Plants that pack cement, feed and fertiliser still stack heavy bags by hand. They need a four-axis column palletizer with a bag gripper and its own pick-up conveyor, to serve pallets round one machine. The bags are porous, woven or paper, with loose filling, and arrive flattened. A bag must not fall if power or air fails.

A specialist maker sells the machine through dealers, whose fitters install it with a forklift and keep it running two shifts a day in abrasive dust, at 0 to 40 °C. The maker is a steel fabricator with a small machine shop. No part may need its own mould, pattern or die, and two fitters assemble each machine. The dealer's price is about €28,000, which leaves €12,000 for making robot and conveyor without the control cabinet.

The machine stands on a concrete floor in a fenced cell. Pallets are 1,200 × 1,000 mm and 150 mm high.

| Need | Target or limit |
|---|---|
| Yearly volume | 120 |
| Payload | 100 kg |
| Bag length, width, thickness | 600–800, 400–550, 100–180 mm |
| Bag centre from the column's axis | 900 to 1,800 mm |
| Swing about the column | at least 250° |
| Stack, pallet included | 2,000 mm |
| Rate | 300 bags an hour |
| Room height | 3,800 mm |
| Fence, from the column's axis | 3,000 mm |
| Roller height, to meet the customer's flattening conveyor | at most 200 mm |
| Mass with conveyor | at most 1,500 kg |
| Supply | 380 V three-phase, 5,140 W of motors; air at 6 bar |
| Emergency stop | IEC 60204-1, category 1 |
| Making cost | €12,000 |

---

**What a 100 kg bag asks of a long arm**

I allow 66 kg for the gripper and 35 kg for the carriage and wrist, so 201 kg rides at the arm's end. I give the wrist a radius of 790 to 1,990 mm, a margin on each side of the pallet's needs. The arm's root then sees 201 × 9.81 × 1.70 m = 3.4 kN·m, and about 4 kN·m with the arm's own weight. The slewing bearing sees about 5 kN·m.

**Choices that set the layout**

| Question | Option | Outcome |
|---|---|---|
| Lift | Ball screw, 32 mm, lead 20, 2.5 m span | 600 mm/s needs 1,800 rpm; it whirls near 650 |
| | Belt without counterweight | 331 kg at 600 mm/s takes 1.95 kW, or 2.5 kW through a worm reducer; the supply leaves 2 kW |
| | **Duplex chain and counterweight** | 1.4 kN left to lift |
| Arm | One 100 × 100 × 5 tube, wrist beside it | 1,970 N about 0.1 m off centre twists the arm with 200 N·m |
| | **Two 50 × 100 × 5 tubes, wrist between** | No steady twist from this load |
| Grip | Suction | Porous bags leak, and a power cut drops them |
| | Side clamps | At friction 0.3, 1.6 kN a side squeezes loose filling |
| | **Fingers under the bag** | Weight rests on steel |
| Column | 400 × 400 × 12.5 hollow section | 200 kg heavier, past the mass limit; closed to welding inside |
| | **Two folded 6 mm shells** | 410 mm square, fitted out before closing |

**Column and counterweight**

The saddle's four blocks stand 300 mm apart both ways. Each takes about 4.2 kN·m / 0.3 m / 2 = 7 kN of push or pull. The rails lie 150 mm from the middle of a 6 mm wall, which would flex there. A flat bar, 80 × 8, welded across the corner behind each rail leads this force into the side wall.

Nineteen 20 mm steel plates of 10 kg each make a 192 kg counterweight inside the column. Two fitters can stack them by hand. The empty arm side is still about 39 kg heavier, which keeps the chain taut. The chain holds 44.5 kN against 3.2 kN of hanging load. If it slackens, its anchor drops 15 mm and a switch stops the robot.

**Slewing out of the dust**

The bearing has internal teeth, so pinion and mesh lie inside the ring. Dust would still reach them through the pedestal's second opening, 110 mm wide, so a 2 mm sheet, rolled to the drum and screwed down on a rubber seal, closes it. Plugs close the eight 6.6 mm holes that clamp the top ring for milling. The motor stands inside the column's foot, behind a hatch. At the peak of 1,900 N·m, the tooth load is 1,900 / 0.215 / cos 20° = 9.4 kN; the reducer's shaft is rated for 12 kN.

**Arm and wrist**

The two tubes have I = 3.27 × 10⁶ mm⁴. Bending at the root is about 60 MPa in the tubes alone, and the bag by itself bends them 2.3 mm at the wrist. A deck and a sole box in the root; their fishtailed ends bring the stiffness in gradually.

The wrist shaft hangs between the tubes in two taper roller bearings. It is hollow, so hoses and leads turn with it below a rotary union.

**Fingers that share the rollers' pitch**

Seven fingers a side and eleven rollers share a pitch of 13 chain links, 123.8 mm. A 12 mm finger passes a 63.8 mm gap with 26 mm on each side. A lead screw shifts the carriers along their rails, so the closed fingers stand 350 to 626 mm apart. A rubber-faced plate presses on the bag with 430 N against sliding. Pilot check valves keep the jaws shut if a hose splits.

The conveyor has no legs. Its bag lane lies 575 mm from the near side, where the open fingers at their widest clear the chain guard by almost 10 mm.

**What each axis needs and gets**

| Axis | Needed | Available |
|---|---|---|
| Slew | About 1,030 kg·m² to 70°/s in 1.3 s: 970 N·m | 6 × 50 × 86/21 × 0.9 = 1,106 N·m; at the 1,900 N·m peak the reducer carries 464 of 650 N·m |
| Lift | 139 kg unbalanced: 1.36 kN | 7.7 × 30 × 0.78 / 0.091 m = 1.98 kN |
| Reach | 201 kg × 2 m/s² = 0.40 kN | 2.4 × 7.5 × 0.87 / 0.0306 m = 0.51 kN |
| Wrist | About 17 kg·m² × 5 rad/s² = 85 N·m | 2.4 × 12 × 4 × 0.9 = 104 N·m |
| Each jaw | Half of bag and presser, 706 N at the finger tips, 153 mm: 108 N·m | 1,750 N × 96.6 mm = 169 N·m |

All four servos have spring-applied brakes.

**Making 120 a year without tooling**

| Pieces | Material | Process and what it asks |
|---|---|---|
| Pedestal, column, saddle, arm | S235 | Laser, folding or rolling, welding; 3 mm left on ring and rail seats for milling afterwards |
| Counterweight plates | S235 | Laser; one outline |
| Shafts, wrist housing | C45 | Turned; keys and shoulders |
| Slew and wrist pinions | 42CrMo4 | Turned, hobbed |
| Gripper beams | 6063-T6 | Standard slot profile, sawn |
| Carriers, finger bars | 6061-T6 | Cut and drilled; light at the arm's end |
| Jaw levers | S355 | Laser, bored; they must bear a stalled cylinder |
| Fingers | S235 | Laser, tapped |
| Conveyor sides, guard | S235 | Laser, folded |
| Roller tubes | Stainless 304 | Sawn, welded to bought ends |

The slewing ring, wipered rails, reducers, servos, chain, belt, cylinders and valves are bought. The cost aim decides for worm reducers on lift and reach, though the lift's loses about a fifth of its power, and for a roller chain and stock profile.

**Leads and hoses**

The loom rises on the slew axis and twists between clamps 1.1 m apart: 145° / 1.10 m = 132° a metre, for cable rated at 180°. One drag chain serves the saddle, another the carriage. Hoses to the jaws run in free bows that take up the width setting.

**Assembly and service**

1. Weld pedestal, column and arm, and mill their seats. Set the slew backlash on trial, then ream and dowel the drive plate to the flange.
2. Anchor the pedestal, plug the clamping holes in its top ring, bolt down the bearing's inner ring and set the column on its outer ring.
3. Run on the saddle, lower the counterweight, fit the head and hang the chain.
4. Bolt on the arm, then a carriage built on the bench; then the gripper, cables and conveyor. Close the pedestal's second opening last.

With the saddle on its buffers, a 25 mm bar through the column carries the counterweight while the chain is off. Tool screws are reached from above through the carriage.

**Check against the brief**

| Target | Verdict |
|---|---|
| 120 a year | Met in method: no dedicated moulds, patterns or dies |
| 100 kg | Static load met on the figures above; fatigue of the arm's root welds, at 300 × 16 = 4,800 bags a day, isn't shown and must be worked out; proof load to be tested |
| Bag sizes | Met: width 350–626 mm, thickness 88–213 mm; an 800 mm bag overhangs the 755 mm finger row by 22 mm at each end |
| Radius 900–1,800 mm | Met: 790–1,990 mm, with limits on wrist angle near column and pedestal |
| Swing 250° | Met: 290°; longer slew dampers may take some of the 40° to spare |
| Stack 2,000 mm | Met: at the lift's top, the opening fingers dip no lower than 2,234 mm |
| 300 bags an hour | To be tested; about 9 s a bag at the top layer |
| Height 3,800 mm | Met: 3,438 mm over the motor plug |
| Installed with a forklift | Not shown: two lugs take the column's slings, but over its 3,135 mm top the 480 mm counterweight leaves only 185 mm to the ceiling; a lifting plan with forks and mast is needed |
| Fence 3,000 mm | Met: 2,626 mm to the open gripper's corner |
| Rollers at 200 mm | Met: 173 mm |
| 1,500 kg | Met by estimate: 1,340 kg |
| Supply | Met: 380 V, 5,140 W, 6 bar |
| Stop category 1; no dropped bag | Brakes and check valves fitted; the stop circuit is left to the control cabinet; stopping and bag slip to be tested |
| Two shifts, dust, 0 to 40 °C | Wipers and seals fitted, and the pedestal's second opening and clamping holes closed to keep dust off the slew teeth, but belt, wrist gears and lift chain run open; life to be tested |
| €12,000 | Not costed; worm reducers, roller chain and stock profile serve it, but only a priced parts list with working hours can settle it |

Some weak spots stay open. At the shortest radius the widest open gripper, turned askew, would strike the column, so only the controller keeps it clear; its barred zone must be set and tried before the machine is handed over. In a power cut the brakes alone need an estimated 27° to stop the slew. With the servo's torque off, the slew damper takes 770 J of its 840 J, a thin reserve. If a faulty amplifier still pushes at 1,900 N·m, 32 mm of stroke at 160 mm radius adds 1,900 × 0.2 = 380 J, which makes 1,150 J at 70°/s, and more if it has first run the motor up to its top speed. The slew's end stops miss this need. Before release, each end of the slew needs a damper that takes the energy at that top speed and whatever a longer stroke adds, and a stop post and dog that bear its force. Its room between the stop shelf and the passing slew pinion must be checked. The model still has the 840 J dampers with their present stop post and dog. The same fault overloads the reach's end stops: an absorber gets 118 + 1,400 × 0.025 = 153 J against its 136 J, and more at the motor's top speed. The reach needs absorbers that take that energy, on seats that bear their force. The lift's chain can't push the saddle down on its lower absorbers, but it can pull it up against the upper pair; their load at the motor's top speed must still be worked out. Bags thicker than 210 mm must be flattened first.

design.py (build123d, millimetres) builds the pieces and their assembly, and ends with product, the parts list, where each made piece names the folder of its shop programs. Its other words: bodies: what moves as one, the first standing still; joins: how the copies of a body hold; joints: a tree, each at 0 in the pose drawn; holds_by: the pair that keeps a setting, or hand, or load; stops: copies that meet at the end of a range; loops: pins that close a linkage; couples: gears, screws, belts and cables; cables: drawn only; order: each copy with the way it comes from, and how far; show: about six seconds of the product at work; stands: false if it is held, hung or bolted down; mounted: what a wall, door or bench holds; carries: the load of its use; yearly: how many are made in a year; spec: the ratings, loads, sizes and flows of such a product; drives: what moves each axis; tools: tool points with their payload; unit: two parts of one bought reducer or screw; tolerances: datums, sizes and fits that matter, by piece. Part 1 of 5:

FILE: design.py
"""Four-axis column palletizer with bag gripper and pick-up conveyor."""

import math
from collections import defaultdict, namedtuple
from contextlib import contextmanager

from build123d import *


UP, DOWN, RIGHT, LEFT, FAR, NEAR = (0, 0, 1), (0, 0, -1), (1, 0, 0), (-1, 0, 0), (0, 1, 0), (0, -1, 0)
CUT, STANDING = Mode.SUBTRACT, (Align.CENTER, Align.CENTER, Align.MIN)

# kind: clear, sunk (countersunk) or bored (counterbored) for a screw; tap, fine or blind for a thread; plain; ream
Holes = namedtuple("Holes", "kind size points along depth recess", defaults=[0])
Fold = namedtuple("Fold", "path t r length")  # path: the corners of the sheet's middle line
Key = namedtuple("Key", "w h shaft_depth hub_depth length")
Seat = namedtuple("Seat", "d key z")
Servo = namedtuple("Servo", "side length cover flange pilot circle screw shaft shaft_length key power")
Plug = namedtuple("Plug", "thread d height nose")
Planetary = namedtuple("Planetary", "d length pilot circle screw shaft neck shaft_length key end_screw servo ratio")
Worm = namedtuple("Worm", "centres half back width hub bore key flange_z worm_d servo ratio")
Guide = namedtuple("Guide", "w h length pitch screw block_w block_l height across along block_screw recess block_depth")
Bearing = namedtuple("Bearing", "bore d w")
Pad = namedtuple("Pad", "guide w t count")  # the flat bars under one rail, as they are welded on
Gear = namedtuple("Gear", "module teeth z0 z1")
Track = namedtuple("Track", "start along across finish links radius ease")


def polar(r, angle):
    return r * math.cos(math.radians(angle)), r * math.sin(math.radians(angle))


def circle_of(d, count, start=0.0):
    return [polar(d / 2, start + 360 * k / count) for k in range(count)]


def grid(xs, ys):
    return [(x, y) for x in xs for y in ys]


def pair(half, middle=0.0):
    return middle - half, middle + half


def row(count, pitch):
    return [(k - (count - 1) / 2) * pitch for k in range(count)]


def from_top(kind, size, points, top, depth=None, recess=0):
    return Holes(kind, size, [(x, y, top) for x, y in points], DOWN, depth or top, recess)


def from_below(kind, size, points, depth, bottom=0):
    return Holes(kind, size, [(x, y, bottom) for x, y in points], UP, depth)


def rail_stations(guide):
    return row(int((guide.length - 20) // guide.pitch) + 1, guide.pitch)


def pad_stations(pad):
    return row(len(rail_stations(pad.guide)) // pad.count, pad.guide.pitch)


def pad_middles(pad):
    return row(pad.count, len(pad_stations(pad)) * pad.guide.pitch)


def pad_length(pad):
    return pad.guide.length - 2 * pad_middles(pad)[-1]


def pad_holes(pad):
    return [from_top("tap", pad.guide.screw, grid(pad_stations(pad), [0]), pad.t - FACING)]


# ---------------------------------------------------------------- standards
PITCH = {4: 0.7, 5: 0.8, 6: 1, 8: 1.25, 10: 1.5, 12: 1.75, 16: 2}
FINE_PITCH = {12: 1, 17: 1, 20: 1.5, 23: 1, 25: 1.5}
CLEAR = {4: 4.5, 5: 5.5, 6: 6.6, 8: 9, 10: 11, 12: 13.5, 16: 17.5}
COUNTERBORE = {4: 8, 5: 10, 6: 11, 8: 14, 16: 26}
CAP_HEAD = {4: (7, 3), 5: (8.5, 4), 6: (10, 5), 8: (13, 6), 10: (16, 8), 12: (18, 10), 16: (24, 14)}  # ISO 4762: head, key
HEX_HEAD = {6: (10, 4, 5.2), 8: (13, 5.3, 6.8), 10: (16, 6.4, 8.4), 12: (18, 7.5, 10.8), 16: (24, 10, 14.8)}  # flats, head, nut
SUNK_HEAD = 2.24  # ISO 10642
WASHER = {8: (8.4, 16, 1.6), 10: (10.5, 20, 2), 16: (17, 30, 3)}  # ISO 7089
END_WASHER = {8: (9, 28, 3), 10: (11, 34, 3), 12: (13.5, 44, 4), 16: (17.5, 56, 5)}  # DIN 440
DOWEL_TIGHT, DOWEL_SLIP = 9.98, 10.03  # for ISO 2338 10 m6, both holes reamed in one jig
KEY_6, KEY_8, KEY_10, KEY_12 = Key(6, 6, 3.5, 2.8, 20), Key(8, 7, 4, 3.3, 32), Key(10, 8, 5, 3.3, 50), Key(12, 8, 5, 3.3, 40)  # DIN 6885
SLIP, TIGHT, LEAD_IN, BACKLASH = 0.03, 0.03, 0.5, 0.06  # play of a hub on its shaft; grip of a bearing seat; chamfer; tooth thinning in modules
FACING = 3  # milled off the seats of slewing ring and rails after welding; what stays beside a seat locates the part

# ---------------------------------------------------------------- bought drives and guides
POWER_PLUG, SMALL_POWER_PLUG, SIGNAL_PLUG = Plug(23, 28, 62, 30), Plug(17, 22, 38, 24), Plug(12, 18, 22, 18)  # no 380 V plug fits a signal socket
LARGE_SERVO = Servo(130, 150, 28, 12, 110, 145, 8, 22, 55, KEY_6._replace(length=40), POWER_PLUG)
SMALL_SERVO = Servo(80, 103, 22, 8, 70, 90, 6, 19, 35, KEY_6._replace(length=25), SMALL_POWER_PLUG)
SOCKET_H, POWER_SOCKET_BACK, PILOT_H = 10, 32, 3
SLEW_REDUCER = Planetary(155, 190, 120, 140, 10, 40, 15, 97, KEY_12._replace(length=70), 16, LARGE_SERVO, 50)
WRIST_REDUCER = Planetary(80, 97, 60, 70, 6, 20, 17, 56, KEY_6._replace(length=32), 8, SMALL_SERVO, 12)
LIFT_REDUCER = Worm(75, 86, 119, 112, 120, 35, KEY_10, 135, 36, LARGE_SERVO, 30)
REACH_REDUCER = Worm(50, 60, 84, 85, 92, 25, KEY_8, 95, 24, SMALL_SERVO, 7.5)
LIFT_FEET = Holes("clear", 10, [(10 - LIFT_REDUCER.half, y, z) for y, z in grid(pair(45), pair(60))], LEFT, 10)  # NMRV075
REACH_FEET = from_top("clear", 8, grid((-40, 64), pair(35)), 7 - REACH_REDUCER.half, 7)  # NMRV050
LIFT_GUIDE = Guide(28, 26, 2620, 80, 8, 90, 97, 42, 72, 52, 10, 12, 16)
REACH_GUIDE = Guide(20, 17.5, 1780, 60, 5, 44, 78, 30, 32, 36, 5, 8.5, 6)
WIDTH_GUIDE = Guide(15, 12.5, 280, 60, 4, 34, 57, 24, 26, 26, 4, 5.3, 6)
IDLER_BEARING, WRIST_BEARING, WRIST_SEAL = Bearing(15, 35, 11), Bearing(45, 75, 20), Bearing(58, 75, 8)
CUP_W, CUP_RACE = 15.5, (63, 71)  # 32009 X
SENSOR_LENGTH, SENSOR_GAP, LIMIT_PAST = 60, 2, 3  # a limit switch trips so far past the end of a slide's range
ABSORBER_D, ABSORBER_BODY, ABSORBER_NOSE, ABSORBER_STROKE, ABSORBER_NUT = 25, 111, 32, 25, (32, 8)  # M25 x 1.5
ABSORBER_GAP, ABSORBER_WALL = 4, 46  # from its button to the end of the range, and to the face that it is screwed into
OVERRUN = ABSORBER_GAP + ABSORBER_STROKE
DAMPER_D, DAMPER_H, DAMPER_STUD = 80, 69, 18
DUCT_D, DUCT_T, DUCT_LENGTH, LOOM_CLAMP_H, LOOM_CLAMP_RIM = 76.1, 2.9, 900, 20, 4  # the loom twists in this tube
LOOM_BORE = DUCT_D - 2 * DUCT_T
LOOM = {  # each lead's diameter, and its radius and angle in the bundle
    "slew power": (12, 10, 0), "air": (10, 10, 90), "lift power": (12, 10, 180), "reach power": (9, 10, 270),
    **{name: (d, 23.5, 15 + 30 * k) for k, (name, d) in enumerate({
        "slew encoder": 7, "lower limit": 4, "column earth": 5, "wrist power": 9, "wrist encoder": 7, "lift encoder": 7,
        "slack chain": 4, "arm earth": 5, "valves": 8, "reach encoder": 7, "upper limit": 4, "slew home": 4}.items())}}
LUG_BARREL, LUG_TONGUE = (22, 0, 3), 1  # earth lug

# ---------------------------------------------------------------- pedestal
BASE_TURN = -3
FLOOR_SIDE, FLOOR_T, FLOOR_CORNER, ANCHOR_PITCH = 1000, 20, 40, 425
FLOOR_HOLES = [from_top("plain", 22, [p for p in grid(row(3, ANCHOR_PITCH), row(3, ANCHOR_PITCH)) if any(p)], FLOOR_T)]  # M20 anchors
DRUM_D, DRUM_T, DRUM_H, PORT_D, PORT_Z, LOOM_ANGLE = 700, 10, 326, 110, 138, 70
PORT_ANGLES = (LOOM_ANGLE, 270)
PORT_COVER, PORT_COVER_T, PORT_COVER_ANGLES, PORT_COVER_ZS = 160, 2, pair(11, PORT_ANGLES[1]), pair(62, PORT_Z)  # closes the second port, on a seal of the same size
RIB_T, RIB_OUTLINE = 20, [(0, 0), (150, 0), (150, 45, 10), (85, 100, 30), (82, 215, 60), (25, 272, 20), (0, 272)]
TOP_RING_D, TOP_RING_BORE, TOP_RING_T = 712, 440, 20
RING_D, RING_BORE, RING_RACE, RING_H, RING_STEP, RING_BALL, RING_BALLS = 676, 456, 565, 80, 10, 25, 48
RING_BOLTS, OUTER_CIRCLE, INNER_CIRCLE = 20, 640, 494
RING_GEAR, SLEW_GEAR = Gear(5, 86, 10, RING_H - RING_STEP), Gear(5, 21, 0, 56)
RING_Z = FLOOR_T + DRUM_H + TOP_RING_T - FACING
INNER_SEAT, OUTER_SEAT = (RING_BORE - 0.2, 584), (560, RING_D + 0.2)  # a spigot centres the inner ring, a recess the outer
TOP_RING_HOLES = TOP_RING_BOLTS, TOP_RING_CLAMPS = [from_top("tap", 16, circle_of(INNER_CIRCLE, RING_BOLTS), TOP_RING_T),
                                                    from_top("clear", 6, circle_of(OUTER_CIRCLE, 8), TOP_RING_T)]  # hold it down on the mill
INNER_RING_HOLES = from_top("bored", 16, circle_of(INNER_CIRCLE, RING_BOLTS), RING_H - RING_STEP, recess=17)
OUTER_RING_HOLES = from_top("blind", 16, circle_of(OUTER_CIRCLE, RING_BOLTS), RING_H, 32)
HOME_POST, HOME_RADIUS = (20, 30, 390), 80
STOP_POST, STOP_POST_T, DAMPER_AT = (230, 320), 20, (50, 283)  # carries a damper for each end of the slew
STOP_POST_X = math.sqrt((DRUM_D / 2 - DRUM_T) ** 2 - (STOP_POST_T / 2) ** 2) - STOP_POST[0]
STOP_POST_HOLES = [from_top("tap", 12, [(DAMPER_AT[0], DAMPER_AT[1] + 10)], STOP_POST_T), from_below("tap", 12, [(DAMPER_AT[0], DAMPER_AT[1] - 10)], STOP_POST_T)]
SHELF, SHELF_T, SHELF_Z, WELD_GAP = (-60, 200), 6, 230, 0.2  # braces the stop post and holds the loom
SLEW_LIMITS = [polar(190, angle) for angle in pair(26)]  # half a degree past each end of the slew
SHELF_HOLES = [from_top("fine", 12, SLEW_LIMITS, SHELF_T)]
PANEL_RADIUS, PANEL_HALF, PANEL_T, PANEL_WINDOW = 475, 100, 6, (74, 120)
PANEL_HEEL, PANEL_FRONT = math.sqrt((DRUM_D / 2) ** 2 - (PANEL_HALF - PANEL_T) ** 2), PANEL_RADIUS - PANEL_T / 2
PANEL = Fold([(x, s * (PANEL_HALF - PANEL_T / 2)) for s in (-1, 1) for x in (PANEL_FRONT, PANEL_HEEL)[::s]], PANEL_T, PANEL_T, 235)
CONNECTOR_HOLES, CONNECTOR_H, AIR_OFFSET = from_top("clear", 6, grid(pair(74), pair(35)), 6), 100, 72  # Han 48 B
PANEL_HOLES = [Holes("tap", 6, [(PANEL_RADIUS, y, PORT_Z + x) for x, y, _ in CONNECTOR_HOLES.points], LEFT, PANEL_T),
               Holes("fine", 12, [(PANEL_RADIUS, AIR_OFFSET, PORT_Z)], LEFT, PANEL_T)]

# ---------------------------------------------------------------- column
FLANGE_D, FLANGE_T, FLANGE_NOTCH, FLANGE_NOTCH_ANGLE = 720, 20, (10, 36), 263
FLANGE_Z = RING_Z + RING_H - FACING
FOOT_Z = FLANGE_Z + FLANGE_T
COLUMN_HALF, COLUMN_T, COLUMN_BEND, COLUMN_H = 205, 6, 16, 2663
COLUMN_INSIDE, COLUMN_MIDDLE = COLUMN_HALF - COLUMN_T, COLUMN_HALF - COLUMN_T / 2
NEAR_SHELL, FAR_SHELL = (Fold([(-COLUMN_MIDDLE, 0), (-COLUMN_MIDDLE, y), (COLUMN_MIDDLE, y), (COLUMN_MIDDLE, 0)], COLUMN_T, COLUMN_BEND, COLUMN_H)
                         for y in pair(COLUMN_MIDDLE))
LIFT_PAD, LIFT_GAUGE = Pad(LIFT_GUIDE, 40, 15, 3), 150
PAD_T = LIFT_PAD.t - FACING
LIFT_RAIL_Z = FOOT_Z + 12 + LIFT_GUIDE.length / 2
SADDLE_T, BLOCK_SEAT, BLOCK_SEAT_EDGE = 20, 2, LIFT_GAUGE - LIFT_GUIDE.block_w / 2 - 1  # the blocks' seats are milled after welding
SADDLE_X = -COLUMN_HALF - PAD_T - LIFT_GUIDE.height + BLOCK_SEAT
CHAIN_X = SADDLE_X - SADDLE_T / 2
SLEW_ANGLE = 45
SLEW_AT = polar(RING_GEAR.module * (RING_GEAR.teeth - SLEW_GEAR.teeth) / 2, SLEW_ANGLE)
DRIVE_PLATE, DRIVE_PLATE_T = [(20, 82, 8), (82, 20, 8), (194, 20, 8), (194, 194, 20), (20, 194, 8)], 15
DRIVE_WELL, DRIVE_WELL_LOBE = 124, 28  # room for the pinion and for the heads of the reducer's bolts
DRIVE_PLATE_POINTS, DRIVE_DOWEL_POINTS = [(36, 178), (36, 90), (90, 36), (178, 36)], [(36, 134), (134, 36)]  # dowelled once the pinion's backlash is set
SLEW_BOLT_POINTS = [(SLEW_AT[0] + x, SLEW_AT[1] + y) for x, y in circle_of(SLEW_REDUCER.circle, 4, 45)]
DRIVE_PLATE_HOLES = [from_top("tap", 12, DRIVE_PLATE_POINTS, DRIVE_PLATE_T), from_below("clear", 10, SLEW_BOLT_POINTS, DRIVE_PLATE_T),
                     from_top("ream", DOWEL_SLIP, DRIVE_DOWEL_POINTS, DRIVE_PLATE_T)]
DOG, DOG_RADIUS, DOG_WEDGE, DOG_TIP, DOG_ANGLE = (60, 70, 190), 174, 110, 4, 30  # its flanks meet the dampers square
FLANGE_HOLES = FLANGE_BOLTS, FLANGE_DRIVE, FLANGE_DOWELS, FLANGE_ACCESS, FLANGE_EARTH, FLANGE_NIPPLE, FLANGE_HOME = [
    from_top("clear", 16, circle_of(OUTER_CIRCLE, RING_BOLTS), FLANGE_T),
    from_below("clear", 12, DRIVE_PLATE_POINTS, FLANGE_T),
    from_top("ream", DOWEL_TIGHT, DRIVE_DOWEL_POINTS, FLANGE_T),
    from_top("plain", 32, [polar(INNER_CIRCLE / 2, angle) for angle in (0, 108)], FLANGE_T),  # slewed over each screw of the inner ring to tighten it
    from_top("tap", 6, [(-30, 130)], FLANGE_T),
    from_top("tap", 6, [(0, 220)], FLANGE_T),  # greases the ring's teeth
    from_top("fine", 12, [(-HOME_RADIUS, 0)], FLANGE_T)]
OUTLET_X, OUTLET_Z, OUTLET_D = 143, 2270, 64
HANGER, HANGER_X, HANGER_Z = Fold([(-62, -3), (-3, -3), (-3, -125)], 6, 6, 90), 70, 2130
HATCH, HATCH_X, HATCH_ZS, HATCH_LAP, HATCH_T = (190, 510), 63, (785, 1420), 25, 2  # at the slew drive and at the loom's upper clamp
HATCH_HOLES = [from_top("clear", 6, grid(pair(HATCH[0] / 2 + 13), row(3, HATCH[1] / 2)), HATCH_T)]
SADDLE_SIDE, SADDLE_Z, SADDLE_NOTCH, WEIGHT_Z, LIFT_RANGE = 400, 1420, (62, 80), 1970, (-715, 1400)
SADDLE_BOTTOM, SADDLE_TOP = pair(SADDLE_SIDE / 2, SADDLE_Z)
LIMIT_Y, LOWER_LIMIT_Z = 88, SADDLE_BOTTOM + LIFT_RANGE[0] - LIMIT_PAST  # the lower limit switch senses the saddle
UPPER_LIMIT_Z = WEIGHT_Z - LIFT_RANGE[1] - LIMIT_PAST  # the upper one senses the counterweight as it comes down
SWITCH_POST, SWITCH_POST_X = (10, 30, 125), 60
SWITCH_POST_HOLES = [Holes("fine", 12, [(-SWITCH_POST[0] / 2, 0, UPPER_LIMIT_Z - FOOT_Z)], RIGHT, SWITCH_POST[0])]
PROP_D, PROP_Y = 26, 50  # a 25 bar through these holes carries the counterweight while the chain is off
PROP_Z = WEIGHT_Z - LIFT_RANGE[0] + OVERRUN - PROP_D / 2 - 4  # it slides in under the weight when the saddle rests on its shock absorbers
HANGER_FOOT = Holes("clear", 6, [(-42, -HANGER.t, z) for z in pair(25, HANGER.length / 2)], FAR, HANGER.t)
TAP_RUNOUTS = [Holes("clear", 8, [(-COLUMN_HALF, y, LIFT_RAIL_Z - FOOT_Z + z) for z in rail_stations(LIFT_GUIDE)], RIGHT, COLUMN_T) for y in pair(LIFT_GAUGE)]
NEAR_SHELL_HOLES = [TAP_RUNOUTS[0], Holes("tap", 6, [(HANGER_X + x, -COLUMN_HALF, HANGER_Z - FOOT_Z + z) for x, _, z in HANGER_FOOT.points], FAR, COLUMN_T)]
FAR_SHELL_HOLES = [TAP_RUNOUTS[1], Holes("tap", 6, [(HATCH_X + x, COLUMN_HALF, z - FOOT_Z + y) for z in HATCH_ZS for x, y, _ in HATCH_HOLES[0].points], NEAR, COLUMN_T),
                   Holes("fine", 12, [(-COLUMN_HALF, LIMIT_Y, LOWER_LIMIT_Z - FOOT_Z)], RIGHT, COLUMN_T)]
LUG_T, LUG_Z, LUG_EYE, LUG_EYE_D = 15, 2970, (58, 100), 32
LUG_OUTLINE = [(0, 0), (10, 0), (145, 140, 34), (0, 132)]
GUIDE_BAR, GUIDE_BAR_Z = (20, 20, 2590), 520
BRACE = (80, 8, LIFT_GUIDE.length)  # across the corner behind each lift rail; it leads the blocks' push and pull into the side wall
BRACE_RADIUS = math.hypot(COLUMN_INSIDE, COLUMN_INSIDE) - (BRACE[0] + BRACE[1]) / 2

# ---------------------------------------------------------------- head and counterweight
LIFT_CHAIN_PITCH, LIFT_ROLLER, LIFT_TEETH, LIFT_ROWS, LIFT_TOOTH_W = 15.875, 10.16, 36, pair(8.3), 9  # ISO 606 10B-2
LIFT_PLATE_ROWS = [(-18, 10), (0, 7), (18, 10)]  # place and width
LIFT_LINKS, LIFT_PIN, LIFT_LINK = 167, 5, (14.7, 13.3)  # an inner link's height and width
SPROCKET_R = round(LIFT_CHAIN_PITCH / 2 / math.sin(math.pi / LIFT_TEETH))
HEAD_X, WEIGHT_X = CHAIN_X + SPROCKET_R, CHAIN_X + 2 * SPROCKET_R
CAP_SIDE, CAP_T, CAP_Z, CAP_OUTLET, CAP_OUTLET_D = 420, 12, FOOT_Z + COLUMN_H, (150, 150), 40
HEAD_T, HEAD_Z, HEAD_SLOT = 15, CAP_Z + CAP_T, 26
HEAD_OUTLINE = [(-265, -205, 8), (65, -205, 8), (65, 210, 8), (-50, 350, 8), (-265, 350, 8),
                (-265, HEAD_SLOT, 4), (-58, HEAD_SLOT, 10), (-58, -HEAD_SLOT, 10), (-265, -HEAD_SLOT, 4)]
SHAFT_Z, LIFT_REDUCER_Y = HEAD_Z + HEAD_T + LIFT_REDUCER.half, 220
HEAD_BOLT_POINTS, HEAD_DOWEL_POINTS = [(-182, -180), *grid([47], row(4, 110))], [(-182, 180), (47, 0)]
CAP_HOLES = [from_top("tap", 12, HEAD_BOLT_POINTS, CAP_T), from_top("ream", DOWEL_TIGHT, HEAD_DOWEL_POINTS, CAP_T)]
HEAD_HOLES = HEAD_BOLTS, *_ = [
    from_top("clear", 12, HEAD_BOLT_POINTS, HEAD_T),
    from_top("tap", 10, [(HEAD_X + z, LIFT_REDUCER_Y + y) for _, y, z in LIFT_FEET.points], HEAD_T),
    from_top("ream", DOWEL_SLIP, HEAD_DOWEL_POINTS, HEAD_T)]
UPRIGHT_W, UPRIGHT_H, UPRIGHT_T, UPRIGHT_Y, UPRIGHT_EYE_D = 140, 149, 12, -68, 44
GUSSET_T, GUSSET_OUTLINE = 10, [(0, 0), (115, 0), (115, 10), (10, 120), (0, 120)]
UNIT_SIDE, UNIT_BOLTS, UNIT_H = 117, grid(pair(46), pair(46)), 44  # UCF207
UNIT_HOLES, UNIT_SET = from_top("plain", 14, UNIT_BOLTS, 16), Holes("tap", 6, [(0, 24, UNIT_H - 5)], NEAR, 7)
UPRIGHT_HOLES = [from_top("clear", 12, UNIT_BOLTS, UPRIGHT_T)]
SPROCKET_HUB = (UPRIGHT_Y + UNIT_H, 38)
LIFT_HUB = pair(LIFT_REDUCER.hub / 2, LIFT_REDUCER_Y)
HEAD_SHAFT = [(LIFT_REDUCER.bore - SLIP, -78, SPROCKET_HUB[1]), (45, SPROCKET_HUB[1], LIFT_HUB[0]), (LIFT_REDUCER.bore - SLIP, LIFT_HUB[0], LIFT_HUB[1] - 1)]
HEAD_SHAFT_SEATS = [Seat(LIFT_REDUCER.bore, KEY_10, z) for z in (sum(SPROCKET_HUB) / 2, LIFT_REDUCER_Y)]
HEAD_SHAFT_HOLES = [from_top("blind", 12, [(0, 0)], HEAD_SHAFT[-1][2], 25)]
ANCHOR_SHANKS, ANCHOR_H, ANCHOR_PIN = (100, 50), 42, 33  # on the saddle, on the counterweight
WEIGHT_XS, WEIGHT_W, WEIGHT_CORNER, WEIGHT_NOTCH, WEIGHT_T, WEIGHT_PLATES = (-100, 112), 350, 40, 96, 20, 19
WEIGHT_H = WEIGHT_T * WEIGHT_PLATES
TIE_ROD_LENGTH = WEIGHT_H + 40
SHOE, SHOE_Y, SHOE_PLAY = (60, 50, 15), 166, 1
SHOE_FLOOR = COLUMN_INSIDE - GUIDE_BAR[1] - SHOE_PLAY - SHOE_Y
SHOE_HOLES = [from_top("clear", 8, grid(pair(17), [-10]), SHOE[2])]
WEIGHT_HOLES = [from_top("plain", 17.5, grid([0], pair(100)), WEIGHT_T)]
WEIGHT_END_HOLES = [*WEIGHT_HOLES, from_top("tap", 16, [(0, 0)], WEIGHT_T),
                    from_top("tap", 8, [(x, s * (SHOE_Y + y)) for x, y, _ in SHOE_HOLES[0].points for s in (-1, 1)], WEIGHT_T)]

# ---------------------------------------------------------------- saddle and arm
LIFT_BLOCKS = grid(pair(LIFT_GAUGE), pair(150))
ARM_Z, ARM_GAUGE, TUBE_W, TUBE_H, TUBE_T, TUBE_R, TIP_X = 1397, 100, 50, 100, 5, 7.5, -2320
REACH_PAD = Pad(REACH_GUIDE, 30, 8, 2)
(ARM_BOTTOM, TUBE_TOP), ARM_HALF = pair(TUBE_H / 2, ARM_Z), ARM_GAUGE + TUBE_W / 2
ARM_TOP = TUBE_TOP + REACH_PAD.t - FACING
ROOT, ROOT_T, ROOT_BOLT_POINTS, ROOT_DOWEL_POINTS = (300, 190), 15, grid(row(4, 80), pair(75)), grid(pair(40), [0])
ROOT_X, ROOT_Z = SADDLE_X - SADDLE_T - ROOT_T, ARM_TOP - TUBE_H / 2
TUBE_LENGTH, TIP_T, REACH_RAIL_X = ROOT_X - TIP_X, 10, -1290
ROOT_HOLES = [from_top("clear", 16, ROOT_BOLT_POINTS, ROOT_T), from_top("ream", DOWEL_SLIP, ROOT_DOWEL_POINTS, ROOT_T)]
BRIDGE, BRIDGE_SCREWS, ANCHOR_DROP, SLACK_SENSOR_X = (90, 150, 25), (-62, -43, 43, 62), 15, -33
LIFT_ABSORBERS, STOP_BAR = grid([23], pair(50)), (45, 144, 25)  # between the saddle's back and the column
BRIDGE_HOLES = [from_top("clear", 10, grid([CHAIN_X - SADDLE_X], BRIDGE_SCREWS), BRIDGE[2]), from_top("plain", 16.5, [(CHAIN_X - SADDLE_X, 0)], BRIDGE[2]),
                from_top("fine", ABSORBER_D, LIFT_ABSORBERS, BRIDGE[2]), from_top("fine", 12, [(SLACK_SENSOR_X, 0)], BRIDGE[2])]
STOP_BAR_HOLES = [from_top("fine", ABSORBER_D, [(x - STOP_BAR[0] / 2, y) for x, y in LIFT_ABSORBERS], STOP_BAR[2])]
SADDLE_ANCHOR_Z = SADDLE_TOP + BRIDGE[2] + ANCHOR_DROP
WEIGHT_ANCHOR_Z = 2 * (SHAFT_Z - ANCHOR_PIN) - SADDLE_ANCHOR_Z - (LIFT_LINKS - LIFT_TEETH / 2) * LIFT_CHAIN_PITCH
SADDLE_HOLES = [from_top("clear", 10, [(x + u, y + v) for x, y in LIFT_BLOCKS for u, v in grid(pair(LIFT_GUIDE.across / 2), pair(LIFT_GUIDE.along / 2))], SADDLE_T),
                from_top("tap", 16, [(x, y + ROOT_Z - SADDLE_Z) for x, y in ROOT_BOLT_POINTS], SADDLE_T),
                from_top("ream", DOWEL_TIGHT, [(x, y + ROOT_Z - SADDLE_Z) for x, y in ROOT_DOWEL_POINTS], SADDLE_T),
                Holes("blind", 10, [(x, SADDLE_SIDE / 2, SADDLE_T / 2) for x in BRIDGE_SCREWS], NEAR, 24)]
TUBE_HOLES = [from_top("tap", 5, [(REACH_RAIL_X - TIP_X + x, 0) for x in rail_stations(REACH_GUIDE)], TUBE_H / 2, TUBE_T)]
DECK_W, DECK_T, ROOT_DECK, TIP_DECK = 2 * ARM_GAUGE - TUBE_W, 15, 330, 145
FISHTAIL_D = 140  # deck and sole box the arm's root in, and run out along the tubes in two horns
SEAT, SEAT_T, SEAT_MIDDLE, SEAT_SLOT = (166, 128), 20, 13, 24  # slots to tension the belt
PULLEY_X, REACH_REDUCER_Y, IDLER_X = -406, -14, -2258
BELT_Z, BELT_Y, BELT_W, BELT_INNER, BELT_OUTER = ARM_TOP + SEAT_T + REACH_REDUCER.half, 54, 30, 29.9, 32
BELT_PITCH, BELT_TOOTH_H, PULLEY_TEETH, PULLEY_W, PULLEY_RIM = 8, 3.4, 24, 40, 68  # HTD 8M
SEAT_SLOTS = from_top("clear", 8, grid(pair(60, SEAT_MIDDLE), pair(52)), SEAT_T)
SEAT_HOLES = [from_below("sunk", 8, [p[:2] for p in REACH_FEET.points], SEAT_T)]
ROOT_DECK_HOLES = [from_top("tap", 8, [(PULLEY_X - ROOT_X + x, REACH_REDUCER_Y + y) for x, y, _ in SEAT_SLOTS.points], DECK_T)]
REACH_HUB, PULLEY_HUB = pair(REACH_REDUCER.hub / 2, REACH_REDUCER_Y), pair(PULLEY_W / 2, BELT_Y)
PULLEY_SHAFT = [(REACH_REDUCER.bore - SLIP, REACH_HUB[0] + 1, REACH_HUB[1]), (31, REACH_HUB[1], PULLEY_HUB[0]), (REACH_REDUCER.bore - SLIP, PULLEY_HUB[0], PULLEY_HUB[1] - 1)]
PULLEY_SHAFT_SEATS = [Seat(REACH_REDUCER.bore, KEY_8, z) for z in (REACH_REDUCER_Y, BELT_Y)]
PULLEY_SHAFT_HOLES = [from_top("blind", 10, [(0, 0)], PULLEY_SHAFT[-1][2], 20), from_below("blind", 10, [(0, 0)], 20, PULLEY_SHAFT[0][1])]
CHEEK_W, CHEEK_T, SHIM = 80, 6, (15, 21, 2)
CHEEK_GAP, IDLER_WEB = PULLEY_W / 2 + SHIM[2], PULLEY_W / 2 - IDLER_BEARING.w
CHEEK_HOLES = [from_top("clear", 8, [(0, 0)], CHEEK_T)]
IDLER_TREAD, IDLER_R = BELT_W / 2 + 2, BELT_INNER - BELT_TOOTH_H  # the belt rides on the plain idler with the tips of its teeth
PULLEY, IDLER = ([(PULLEY_RIM, -PULLEY_W / 2, -IDLER_TREAD), (2 * r, *pair(IDLER_TREAD)), (PULLEY_RIM, IDLER_TREAD, PULLEY_W / 2)] for r in (BELT_INNER, IDLER_R))
IDLER_BORE = [(IDLER_BEARING.d - TIGHT / 2, -PULLEY_W / 2, -IDLER_WEB), (31, *pair(IDLER_WEB)), (IDLER_BEARING.d - TIGHT / 2, IDLER_WEB, PULLEY_W / 2)]
IDLER_AXLE = [(IDLER_BEARING.bore, -CHEEK_GAP, -IDLER_WEB), (19, *pair(IDLER_WEB)), (IDLER_BEARING.bore, IDLER_WEB, CHEEK_GAP)]
IDLER_AXLE_HOLES = [from_top("blind", 8, [(0, 0)], CHEEK_GAP, 13), from_below("blind", 8, [(0, 0)], 13, -CHEEK_GAP)]
STOP_H, STOP_T, STOP_RISE = 80, 15, 15  # between the tubes; their shock absorbers meet the wrist housing
STOP_HOLES = [from_top("fine", ABSORBER_D, [(0, STOP_RISE)], STOP_T)]
JACK, JACK_T, JACK_X = (36, 26), 10, -493
JACK_HOLES = [from_top("tap", 8, [(0, 14)], JACK_T)]
TRAY_W, TRAY_H = 87, 50
TRAY = Fold([(1 - TRAY_W / 2, TRAY_H), (1 - TRAY_W / 2, 1), (TRAY_W / 2 - 1, 1), (TRAY_W / 2 - 1, TRAY_H)], 2, 2, 1960)
TRAY_Y, TRAY_Z = -ARM_HALF - TRAY_W / 2, ARM_BOTTOM + 5

# ---------------------------------------------------------------- carriage and wrist, about the wrist axis
WRIST_X, WRIST_TURN = -1650, -3
CARRIAGE_Z, CARRIAGE_T, CARRIAGE_BORE = ARM_TOP + REACH_GUIDE.height, 12, 90
CARRIAGE_TOP = CARRIAGE_Z + CARRIAGE_T
CARRIAGE_OUTLINE = [(-115, -130, 8), (253, -130, 8), (253, 130, 8), (-115, 130, 8), (-115, 88, 8), (-197, 88, 4), (-197, -35, 8), (-115, -35, 8)]
REACH_BLOCKS = grid((-78, 160), pair(ARM_GAUGE))
CLAMP, CLAMP_X, CLAMP_BASE_T, CLAMP_POINTS = (90, 65, 20), -150, BELT_Z - BELT_OUTER - CARRIAGE_TOP, grid(pair(32), pair(23))
CLAMP_HOLES, CLAMP_BASE_HOLES = [from_top("clear", 6, CLAMP_POINTS, CLAMP[2])], [from_top("clear", 6, CLAMP_POINTS, CLAMP_BASE_T)]
CLAMP_CHANNEL, CLAMP_TEETH = (BELT_W + 1, BELT_OUTER - BELT_INNER), row(11, BELT_PITCH)
CLAMP_GROOVE, CLAMP_GROOVE_R = (5.4, 36, 5.6), 2.5  # for HTD 8M teeth: width, length, depth
WHEEL_GEAR, WRIST_GEAR = Gear(2, 96, 46, 71), Gear(2, 24, 0, 30)
PINION_X = WHEEL_GEAR.module * (WHEEL_GEAR.teeth + WRIST_GEAR.teeth) / 2
PILLAR, PILLARS = (70, 20, 74), grid([130], (-62, 84))
PILLAR_HOLES = [from_top("clear", 8, grid(pair(25), [0]), PILLAR[2]), from_top("ream", DOWEL_TIGHT, [(0, 0)], PILLAR[2])]  # a dowel in each end fixes the mesh
PILLAR_POINTS = [(x + u, y) for x, y in PILLARS for u, _, _ in PILLAR_HOLES[0].points]
MOTOR_PLATE_OUTLINE, MOTOR_PLATE_T = [(46, -75, 6), (168, -75, 6), (168, 97, 6), (90, 97, 6), (46, -20, 6)], 15
WRIST_SENSOR_AT, INNER_LIMIT_AT, OUTER_LIMIT_AT = (62, -45), (233, 15), (-182, -15)  # the reach's limit switches sense the two decks
UNION_D, UNION_H, UNION_COLLAR, UNION_GRIP, UNION_TAB, UNION_TAB_T = 60, 70, (52, 20), 13, (64, -15), 2
MOTOR_PLATE_HOLES = [from_top("clear", 8, PILLAR_POINTS, MOTOR_PLATE_T),
                     from_below("clear", 6, [(PINION_X + x, y) for x, y in circle_of(WRIST_REDUCER.circle, 4, 45)], MOTOR_PLATE_T),
                     from_top("ream", DOWEL_SLIP, PILLARS, MOTOR_PLATE_T),
                     from_top("fine", 12, [WRIST_SENSOR_AT], MOTOR_PLATE_T), from_top("tap", 5, [UNION_TAB], MOTOR_PLATE_T)]
UNION_SET, UNION_HOLES = Holes("tap", 6, [(-UNION_COLLAR[0] / 2, 0, UNION_GRIP / 2 - UNION_COLLAR[1])], RIGHT, 7), from_top("clear", 5, [UNION_TAB], UNION_TAB_T)
POST_X, POST_Y, POST_H = 129, -127.5, 172
POST = Fold([(-86, 3), (POST_Y, 3), (POST_Y, POST_H - 3), (-208, POST_H - 3)], 6, 6, 77)
POST_FOOT = Holes("clear", 6, [(-100, POST.t, z) for z in pair(27.5, POST.length / 2)], NEAR, POST.t)
POST_RIB, POST_RIB_INSET = [(0, 14), (12, 14), (12, 105, 60), (70, POST_H - 16), (70, POST_H - POST.t), (8, POST_H - POST.t), (0, POST_H - 14)], 10
VALVES, VALVES_Z, VALVES_X = (140, 40, 50), 1605, 128
POST_VALVES = Holes("clear", 5, [(POST_Y - POST.t / 2, VALVES_Z - CARRIAGE_TOP, z) for z in pair(20, POST.length / 2)], RIGHT, POST.t)
VALVE_HOLES = [Holes("blind", 5, [(POST_X + z - VALVES_X, 0, 0) for _, _, z in POST_VALVES.points], FAR, 13),
               Holes("fine", 12, [(-VALVES[0] / 2, VALVES[1] / 2, 0)], RIGHT, 10)]
HOUSING_POINTS = circle_of(115, 6, 30)
TOOL_Z, TOOL_T, TOOL_PILOT, TOOL_CIRCLE, TOOL_DOWEL = 1321, 14, 60, 125, [(0, 52)]  # six M10 on 125, after ISO 9409-1
TOOL_POINTS, DRIVER_POINTS, DRIVER_D = circle_of(TOOL_CIRCLE, 6), circle_of(TOOL_CIRCLE, 6, WRIST_TURN), 12  # a key reaches the tool's screws from above
CARRIAGE_HOLES = CARRIAGE_BLOCKS, CARRIAGE_HOUSING, CARRIAGE_DOWELS, _, CARRIAGE_EARTH, *_ = [
    from_top("bored", 5, [(x + u, y + v) for x, y in REACH_BLOCKS for u, v in grid(pair(REACH_GUIDE.along / 2), pair(REACH_GUIDE.across / 2))], CARRIAGE_T, recess=5.2),
    from_top("sunk", 8, HOUSING_POINTS, CARRIAGE_T),
    from_top("ream", DOWEL_SLIP, PILLARS, CARRIAGE_T),
    from_top("plain", DRIVER_D, DRIVER_POINTS, CARRIAGE_T),
    from_top("tap", 6, [(225, -40)], CARRIAGE_T),
    from_top("tap", 8, PILLAR_POINTS, CARRIAGE_T),
    from_top("tap", 6, [(CLAMP_X + x, BELT_Y + y) for x, y in CLAMP_POINTS] + [(POST_X + z, y) for y, _, z in POST_FOOT.points], CARRIAGE_T),
    from_top("fine", 12, [INNER_LIMIT_AT, OUTER_LIMIT_AT], CARRIAGE_T)]
HOUSING = [(95, -122, -12), (146, -12, 0), (CARRIAGE_BORE - SLIP, 0, 10)]
HOUSING_BORE = [(WRIST_BEARING.d - TIGHT, -122, -90), (68, -90, -WRIST_BEARING.w), (WRIST_BEARING.d - TIGHT, -WRIST_BEARING.w, 10)]
HOUSING_HOLES = [Holes(kind, d, [(x, y, 0) for x, y in points], DOWN, 12) for kind, d, points in (("tap", 8, HOUSING_POINTS), ("plain", DRIVER_D, DRIVER_POINTS))]
HUB_H, BEARINGS_TOP = CARRIAGE_Z + HOUSING_BORE[0][2] - WRIST_BEARING.w - TOOL_Z, CARRIAGE_Z - TOOL_Z
TOOL_FLANGE, TOOL_BORE, WHEEL_BORE = [(145, 0, TOOL_T), (70, TOOL_T, 38), (WRIST_SEAL.bore, 38, HUB_H)], 46, 42
NUT_SEAT, LOCKNUT, WRIST_BORE = BEARINGS_TOP + WHEEL_GEAR.z1, (40, 58, 9), 25  # KM8, M40 x 1.5
CONE_TOP = HUB_H + WRIST_BEARING.w  # the lower cone is pressed on; the upper one slides, so that the locknut sets the preload
WRIST_SHAFT = [(TOOL_PILOT - SLIP, -10, 0), (TOOL_BORE - SLIP, 0, HUB_H - 1), (WRIST_BEARING.bore + 0.02, HUB_H - 1, CONE_TOP), (WRIST_BEARING.bore - 0.01, CONE_TOP, BEARINGS_TOP - 1),
               (WHEEL_BORE - SLIP, BEARINGS_TOP - 1, NUT_SEAT - 4), (37.5, NUT_SEAT - 4, NUT_SEAT), (LOCKNUT[0], NUT_SEAT, NUT_SEAT + LOCKNUT[2] + 1 + UNION_GRIP)]
WRIST_SHAFT_SEATS = [Seat(TOOL_BORE, KEY_12, 25), Seat(WHEEL_BORE, KEY_12, BEARINGS_TOP + 38)]

# ---------------------------------------------------------------- drag chains, 25 x 57 inside
LINK_PITCH, LINK_H, LINK_W, LINK_CHEEK, LINK_BAR, LINK_PIN, LINK_PLAY, LINK_SWING = 47, 38, 75, 4, 5, 13, 0.3, 40
END_LENGTH, END_RISE, END_SCREW, END_SCREWS = 55, 22, 40, pair(15)
LIFT_TRACK = Track((-243, -292, 1585), DOWN, RIGHT, (HANGER_X + END_RISE, -292, 2165), 35, 118, lambda t: 1 - (1 - t) ** 3.5)
REACH_TRACK = Track((-1380, TRAY_Y, TRAY_Z + TRAY.t + END_RISE), LEFT, UP, (WRIST_X + 125, TRAY_Y, CARRIAGE_TOP + POST_H + END_RISE), 24, 102, lambda t: t ** 5)
EAR, EAR_T, EAR_Z = (130, 80), 8, 1560
EAR_HOLES = [from_top("tap", 6, [(-LIFT_TRACK.start[1] - SADDLE_SIDE / 2 + y, LIFT_TRACK.start[2] + END_SCREW - EAR_Z) for y in END_SCREWS], EAR_T),
             from_top("tap", 6, [(25, 40)], EAR_T)]
HANGER_HOLES = [HANGER_FOOT, Holes("tap", 6, [(0, LIFT_TRACK.finish[1] + COLUMN_HALF + y, LIFT_TRACK.finish[2] + END_SCREW - HANGER_Z) for y in END_SCREWS], LEFT, HANGER.t)]
TRAY_HOLES = [Holes("clear", 6, [(y, 0, REACH_TRACK.start[0] + END_SCREW - TIP_X) for y in END_SCREWS], FAR, TRAY.t)]
POST_HOLES = [POST_FOOT, POST_VALVES, Holes("tap", 6, [(TRAY_Y + y, POST_H, REACH_TRACK.finish[0] + END_SCREW - WRIST_X - POST_X) for y in END_SCREWS], NEAR, POST.t)]

# ---------------------------------------------------------------- gripper
TOP_PLATE, TOP_PLATE_T = (260, 200), 15
BEAM_W, BEAM_H, BEAM_LENGTH, BEAM_GAUGE, BEAM_CORE = 40, 80, 820, 80, 6.8
SLOT, SLOT_LIP = [(4.1, 0), (4.1, 4), (10, 4), (10, 6.5), (4.5, 12)], 4  # slot 8: half width, depth
BEAM_TOP = TOOL_Z - TOP_PLATE_T
BEAM_Z, BEAM_BOTTOM, FRAME_HALF = BEAM_TOP - BEAM_H / 2, BEAM_TOP - BEAM_H, BEAM_GAUGE + BEAM_W / 2
BEAM_CELLS = pair(BEAM_W / 2)
BEAM_HOLES = [Holes("tap", 8, [(0, y, s * BEAM_LENGTH / 2) for y in BEAM_CELLS], (0, 0, -s), 20) for s in (-1, 1)]
TOOL_FLANGE_HOLES = [from_top("clear", 10, TOOL_POINTS, TOOL_T), from_top("ream", DOWEL_SLIP, TOOL_DOWEL, TOOL_T)]
TOP_PLATE_HOLES = [from_top("clear", 8, grid((-110, -80, 80, 110), pair(BEAM_GAUGE)), TOP_PLATE_T), from_top("tap", 10, TOOL_POINTS, TOP_PLATE_T),
                   from_top("ream", DOWEL_TIGHT, TOOL_DOWEL, TOP_PLATE_T)]
SCREW_Y, SCREW_D, SCREW_LEAD, JOURNAL_D, BUSH_D, BUSH_COLLAR, END_PLATE_T = -20, 16, 4, 12, 16, 2, 10  # Tr16 x 4
SCREW_END_PLAY = 1.6  # between its two bushes
END_PLATE_HOLES = [from_top("sunk", 8, grid(pair(BEAM_GAUGE), BEAM_CELLS), END_PLATE_T), from_top("ream", BUSH_D, [(SCREW_Y, 0)], END_PLATE_T)]
HANDWHEEL_D, HANDWHEEL_W, HANDWHEEL_SET = 125, 34, Holes("tap", 6, [(13, 0, 8)], LEFT, 8)
HANDWHEEL_X = BEAM_LENGTH / 2 + END_PLATE_T + 1
CARRIER_T, CARRIER_TOP, CARRIER_HALF, JAW_X = 10, BEAM_BOTTOM - WIDTH_GUIDE.height, 243, 174
PILLOW_H, PILLOW_LENGTH, PILLOW_W, PILLOW_Y = 36.5, 140, 38, 222  # UCP205
PILLOW_HOLES, PILLOW_SET = Holes("clear", 10, [(x, PILLOW_H - 15, 0) for x in pair(52.5)], FAR, 15), Holes("tap", 6, [(0, -19, 17)], FAR, 7)
JAW_Z, JAW_SWING = CARRIER_TOP - CARRIER_T - PILLOW_H, 45
WIDTH_BLOCKS = grid((-12, 51), pair(BEAM_GAUGE))  # two on each rail take the jaw's tilting moment between them
WIDTH_RAIL_X, WIDTH_IN = 255, 15
TAB, TAB_T, TAB_X, TRUNNION_X = (50, 110), 6, 101, 112
TAB_HOLES, TAB_Z = [from_top("clear", 5, grid(pair(15), [8]), TAB_T)], CARRIER_TOP - CARRIER_T / 2 - 8
LOCK_Z, LOCK_SQUARE = BEAM_Z + BEAM_CELLS[1], 8  # the neck of the T-bolt
NUT_BLOCK, NUT_X, NUT_D, NUT_COLLAR = (30, 40, 84), 96, 25, 5
WIDTH_OUT = BEAM_LENGTH / 2 - BUSH_COLLAR - JAW_X - NUT_X - NUT_BLOCK[0] / 2
NUT_BLOCK_HOLES = [from_below("blind", 6, grid([0], pair(12)), 17), Holes("ream", NUT_D, [(NUT_BLOCK[0] / 2, 0, BEAM_Z - CARRIER_TOP)], LEFT, NUT_BLOCK[0])]
JAW_STROKE = 80  # the cylinder's whole stroke: its two ends stop the jaw
CRANK_T, CRANK_Y, CRANK_HUB, CRANK_EYE, PIN_D = 20, 156, 24, 13, 12
CRANK_R = JAW_STROKE / 2 / math.sin(math.radians(JAW_SWING / 2))
CRANK_PIN = polar(CRANK_R, 90 - JAW_SWING / 2)
CRANK_SLOT, CLEVIS_W = (112, 26), 40
CYLINDER_SIDE, CYLINDER_BORE, CYLINDER_SPAN, ROD_D, TRUNNION_D = 76, 63, (-14, 108), 16, 16
CHEEK, TRUNNION_T, TRUNNION_GAP = (50, 68), 12, 39
TRUNNION_H = JAW_Z + CRANK_PIN[1] - CARRIER_TOP
TRUNNION_HOLES = [from_top("ream", TRUNNION_D, [(0, TRUNNION_H)], TRUNNION_T), Holes("blind", 6, [(x, 0, TRUNNION_T / 2) for x in pair(15)], FAR, 17)]
CARRIER_OUTLINE = [(-70, -CARRIER_HALF, 5), (70, -CARRIER_HALF, 5), (70, -FRAME_HALF, 5), (TRUNNION_X + 25, -FRAME_HALF), (TRUNNION_X + 25, 210, 5), (70, 210, 8), (70, CARRIER_HALF, 5), (-70, CARRIER_HALF, 5)]
CARRIER_HOLES = CARRIER_BLOCKS, _, CARRIER_CHEEKS, CARRIER_PILLOWS, _ = [
    from_below("clear", 4, [(x + u, y + v) for x, y in WIDTH_BLOCKS for u, v in grid(pair(WIDTH_GUIDE.along / 2), pair(WIDTH_GUIDE.across / 2))], CARRIER_T),
    from_below("clear", 6, grid([NUT_X], pair(12, SCREW_Y)), CARRIER_T),
    from_below("clear", 6, grid(pair(15, TRUNNION_X), pair(TRUNNION_GAP + TRUNNION_T / 2, CRANK_Y)), CARRIER_T),
    from_top("clear", 10, grid(pair(52.5), pair(PILLOW_Y)), CARRIER_T),
    Holes("blind", 5, [(x, -FRAME_HALF, CARRIER_T / 2) for x in pair(15, TAB_X)], FAR, 12)]
JAW_D, JAW_END_D, LEVER_Y, LEVER_T, LEVER_HUB = 25, 22, 255, 20, 38
JAW_END = LEVER_Y + LEVER_T - 0.5
JAW_SHAFT = [(JAW_END_D - SLIP, -JAW_END, -LEVER_Y), (JAW_D, *pair(LEVER_Y)), (JAW_END_D - SLIP, LEVER_Y, JAW_END)]
LEVER_KEY_SEAT = KEY_6._replace(length=KEY_6.length + KEY_6.w)  # open at the shaft's end, so that a square-ended key bears through the whole lever
JAW_SHAFT_SEATS = [Seat(JAW_D, KEY_8, -CRANK_Y), *(Seat(JAW_END_D, LEVER_KEY_SEAT, z) for z in pair(JAW_END - KEY_6.length / 2))]
JAW_SHAFT_HOLES = [from_top("blind", 8, [(0, 0)], JAW_END, 16), from_below("blind", 8, [(0, 0)], 16, -JAW_END)]
BAR, BAR_X, BAR_DROPS = (15, 25, 770), 30, (-108, -190)
BED_CHAIN_PITCH, BED_ROLLER, BED_TEETH, BED_TOOTH_W, BED_ROWS = 9.525, 6.35, 18, 5.2, (25, 47)  # ISO 606 06B
ROLLER_PITCH = 13 * BED_CHAIN_PITCH

FINGERS, FINGER_T = row(7, ROLLER_PITCH), 12  # each in the middle of a gap between the conveyor's rollers
LEVER_OUTLINE = [(0, 0), polar(LEVER_HUB, 45), (76, -22.3, 40), (73, -207, 12), (45, -207), (45, -58, 30), (10, -28)]
LEVER_HOLES = [from_top("ream", JAW_END_D, [(0, 0)], LEVER_T), Holes("blind", 8, [(BAR_X + BAR[0], y, LEVER_T / 2) for y in BAR_DROPS], RIGHT, 17)]
FINGER_OUTLINE = [(16, -92, 3), (BAR_X, -92, 3), (BAR_X, -283, 16), (-153, -283, 3), (-153, -275, 3), (16, -268, 8)]
FINGER_HOLES = [Holes("tap", 6, [(BAR_X, y, FINGER_T / 2) for y in BAR_DROPS], LEFT, 14)]
BAR_HOLES = [Holes("clear", 6, [(BAR[0] / 2, 0, BAR[2] / 2 + z) for z in FINGERS], LEFT, BAR[0]),
             Holes("clear", 8, [(-BAR[0] / 2, 0, z) for z in pair(LEVER_Y + LEVER_T / 2, BAR[2] / 2)], RIGHT, BAR[0])]
CRANK_HOLES = [from_top("ream", JAW_D + 0.02, [(0, 0)], CRANK_T), from_top("ream", PIN_D, [CRANK_PIN], CRANK_T), Holes("tap", 6, [(0, -CRANK_HUB, CRANK_T / 2)], FAR, 13)]
PRESSER, PRESSER_Z, PRESSER_STROKE, PRESSER_FOOT = (112, 50, 173), 1130, 125, 20
PRESSER_Y = BEAM_GAUGE - BEAM_W / 2 - PRESSER[1] / 2
PRESSER_HOLES = Holes("bored", 8, [(x, -PRESSER[1] / 2, BEAM_Z - PRESSER_Z + z) for x, z in grid(pair(24), BEAM_CELLS)], FAR, PRESSER[1], 9)
PRESSER_FOOT_HOLES = from_below("tap", 8, grid(pair(22), pair(14)), 12, -PRESSER_FOOT)
PAN = Fold([(-136, 33), (-136, 2), (136, 2), (136, 33)], 4, 6, 204)
PAN_HOLES = [Holes("clear", 8, [(PRESSER_Y + y, 0, PAN.length / 2 + x) for x, y, _ in PRESSER_FOOT_HOLES.points], FAR, PAN.t)]
GRIP_PAD, GRIP_PAD_T = (196, 248), 5  # raised, it clears a bag of 210 on the rollers; thicker bags are flattened first
GRIP_PAD_HOLES = [from_top("plain", 16, [(x, PRESSER_Y + y) for x, y, _ in PRESSER_FOOT_HOLES.points], GRIP_PAD_T)]

# ---------------------------------------------------------------- pick-up conveyor
CONVEYOR_AT, CONVEYOR_TURN, BED_LENGTH, BED_W, BED_T = (-1761, -333), -1, 1352, 1000, 4
BED_SPROCKET_R = BED_CHAIN_PITCH / 2 / math.sin(math.pi / BED_TEETH)
ROLLERS, ROLLER_Z, ROLLER_D, ROLLER_T, ROLLER_SPAN, AXLE_D = row(11, ROLLER_PITCH), 143, 60, 2, (70, 986), 20
AXLE_LENGTH, ROLLER_BORE, CUP_PLAY, CUP_DEPTH = BED_W - 2 * BED_T, ROLLER_D - 2 * ROLLER_T, 0.6, 25
AXLE_HOLES = [from_top("blind", 12, [(0, 0)], AXLE_LENGTH, 20), from_below("blind", 12, [(0, 0)], 20)]
NEAR_SIDE, FAR_SIDE = (Fold([(s * 70, 2), (s * 2, 2), (s * 2, h)], BED_T, BED_T, BED_LENGTH) for s, h in ((1, 190), (-1, 178)))
NOTCH_W, NOTCH_Z = 60, 112
BED_SOCKETS, BED_SOCKET_THREADS = (-310, 530), (12, 20)  # for the bag sensor and for the motor
BAG_LANE = 575  # far enough from the chain guard for the open fingers at their widest setting
TIE = Fold([(40, 2), (2, 2), (2, 100), (40, 100)], BED_T, BED_T, AXLE_LENGTH)
TIE_Z, GUARD_Z, GUARD_SCREW_Z = 2 * BED_T, 207, 174
GUARD = Fold([(-1, 164), (-1, GUARD_Z - 1), (99, GUARD_Z - 1), (99, 182)], 2, 2, BED_LENGTH)
EYE, EYE_AT, EYE_POINTS = (80, 70, 22), (ROLLERS[2], 35), grid(pair(28), [15])
EYE_COVER, EYE_COVER_T = [(-40, -45, 5), (40, -45, 5), (40, 125, 5), (-40, 125, 5)], 6  # over a roller, so that the fingers pass either side
EYE_COVER_HOLES = [from_top("clear", 6, EYE_POINTS, EYE_COVER_T)]
GUARD_HOLES = [Holes("clear", 4, [(-GUARD.t, GUARD_SCREW_Z, BED_LENGTH / 2 + x) for x in row(6, 260)], RIGHT, GUARD.t),
               Holes("clear", 6, [(EYE_AT[1] + y, GUARD_Z - GUARD.t, BED_LENGTH / 2 + EYE_AT[0] + x) for x, y in EYE_POINTS], FAR, GUARD.t),
               Holes("plain", 10, [(EYE_AT[1] + 25, GUARD_Z - GUARD.t, BED_LENGTH / 2 + EYE_AT[0])], FAR, GUARD.t)]
BED_ANCHORS = [Holes("clear", 12, [(y, 0, x) for x in pair(3.5 * ROLLER_PITCH, BED_LENGTH / 2)], FAR, BED_T) for y in pair(40)]  # M12 floor anchors
FAR_SIDE_HOLES = [Holes("clear", 12, [(0, ROLLER_Z, BED_LENGTH / 2 + x) for x in ROLLERS], LEFT, BED_T),
                  *[Holes("fine", d, [(0, 55, BED_LENGTH / 2 + x)], LEFT, BED_T) for x, d in zip(BED_SOCKETS, BED_SOCKET_THREADS)], BED_ANCHORS[0]]
NEAR_SIDE_HOLES = [FAR_SIDE_HOLES[0]._replace(along=RIGHT), Holes("tap", 4, [(0, y, z) for _, y, z in GUARD_HOLES[0].points], RIGHT, BED_T), BED_ANCHORS[1]]
BAG_STOP, BAG_STOP_AT = (680, 185), (530, 40)
BAG_STOP_HOLES = [from_top("clear", 6, grid(row(4, 200), [20]), BED_T)]
TIE_HOLES = [Holes("clear", 6, [(BED_T, BAG_STOP_AT[1] + y - TIE_Z, BED_W - BED_T - BAG_STOP_AT[0] + x) for x, y, _ in BAG_STOP_HOLES[0].points], LEFT, BED_T)]
GEARMOTOR_SIDE, GEARMOTOR_HEAD, GEARMOTOR_LENGTH, GEARMOTOR_SHAFT, GEARMOTOR_Y, GEARMOTOR_Z = 90, 62, 210, 18, 62, 55
GEARMOTOR_X = ROLLERS[-1] - math.sqrt(ROLLER_PITCH ** 2 - (ROLLER_Z - GEARMOTOR_Z) ** 2)
GEARMOTOR_HOLES = from_top("clear", 8, circle_of(104, 4, 45), GEARMOTOR_HEAD)
MOUNT_T, MOUNT_SLOT = 8, 34
MOUNT_HOLES = [from_top("tap", 8, circle_of(104, 4, 45), MOUNT_T)]
DRIVE_SPROCKET_SET = Holes("tap", 6, [(0, 17, 14)], NEAR, 9)

SLEW_RANGE, REACH_RANGE, WRIST_RANGE = pair(145, BASE_TURN), (-860, 340), pair(180, -WRIST_TURN)


# ================================================================ features
def block(xs, ys, zs, mode=Mode.ADD):
    with Locations((sum(xs) / 2, sum(ys) / 2, sum(zs) / 2)):
        Box(*(abs(b - a) for a, b in (xs, ys, zs)), mode=mode)


def peg(d, start, along, length, mode=Mode.ADD):
    with Locations(Plane(start, z_dir=along)):
        Cylinder(d / 2, length, align=STANDING, mode=mode)


def disc(d, z0, z1, mode=Mode.ADD, points=((0, 0),)):
    with Locations(*[(x, y, z0) for x, y in points]):
        Cylinder(d / 2, z1 - z0, align=STANDING, mode=mode)


def slab(sketch, z0, z1, mode=Mode.ADD, plane=Plane.XY):
    extrude(plane.offset(z0) * sketch, z1 - z0, dir=plane.z_dir, mode=mode)


def outline(corners):
    """A polygon through corners (x, y) or (x, y, radius)."""
    if sum(a[0] * b[1] - a[1] * b[0] for a, b in zip(corners, [*corners[1:], corners[0]])) < 0:
        corners = corners[::-1]
    with BuildSketch() as sketch:
        Polygon(*[c[:2] for c in corners], align=None)
        for r in sorted({c[2] for c in corners if len(c) > 2}):
            fillet([v for v in sketch.vertices() if any(c[2:] == (r,) and math.dist(c[:2], (v.X, v.Y)) < 1e-6 for c in corners)], r)
    return sketch.sketch


def oblong(w, h, r, middle=(0, 0)):
    with BuildSketch() as sketch:
        with Locations(middle):
            RectangleRounded(w, h, r)
    return sketch.sketch


def stadium(length, w, middles=((0, 0),)):
    with BuildSketch() as sketch:
        with Locations(*middles):
            SlotOverall(length, w)
    return sketch.sketch


def annulus(bore, d):
    with BuildSketch() as sketch:
        Circle(d / 2)
        Circle(bore / 2, mode=CUT)
    return sketch.sketch


def hexagon(flats):
    with BuildSketch() as sketch:
        RegularPolygon(flats / 2, 6, major_radius=False)
    return sketch.sketch
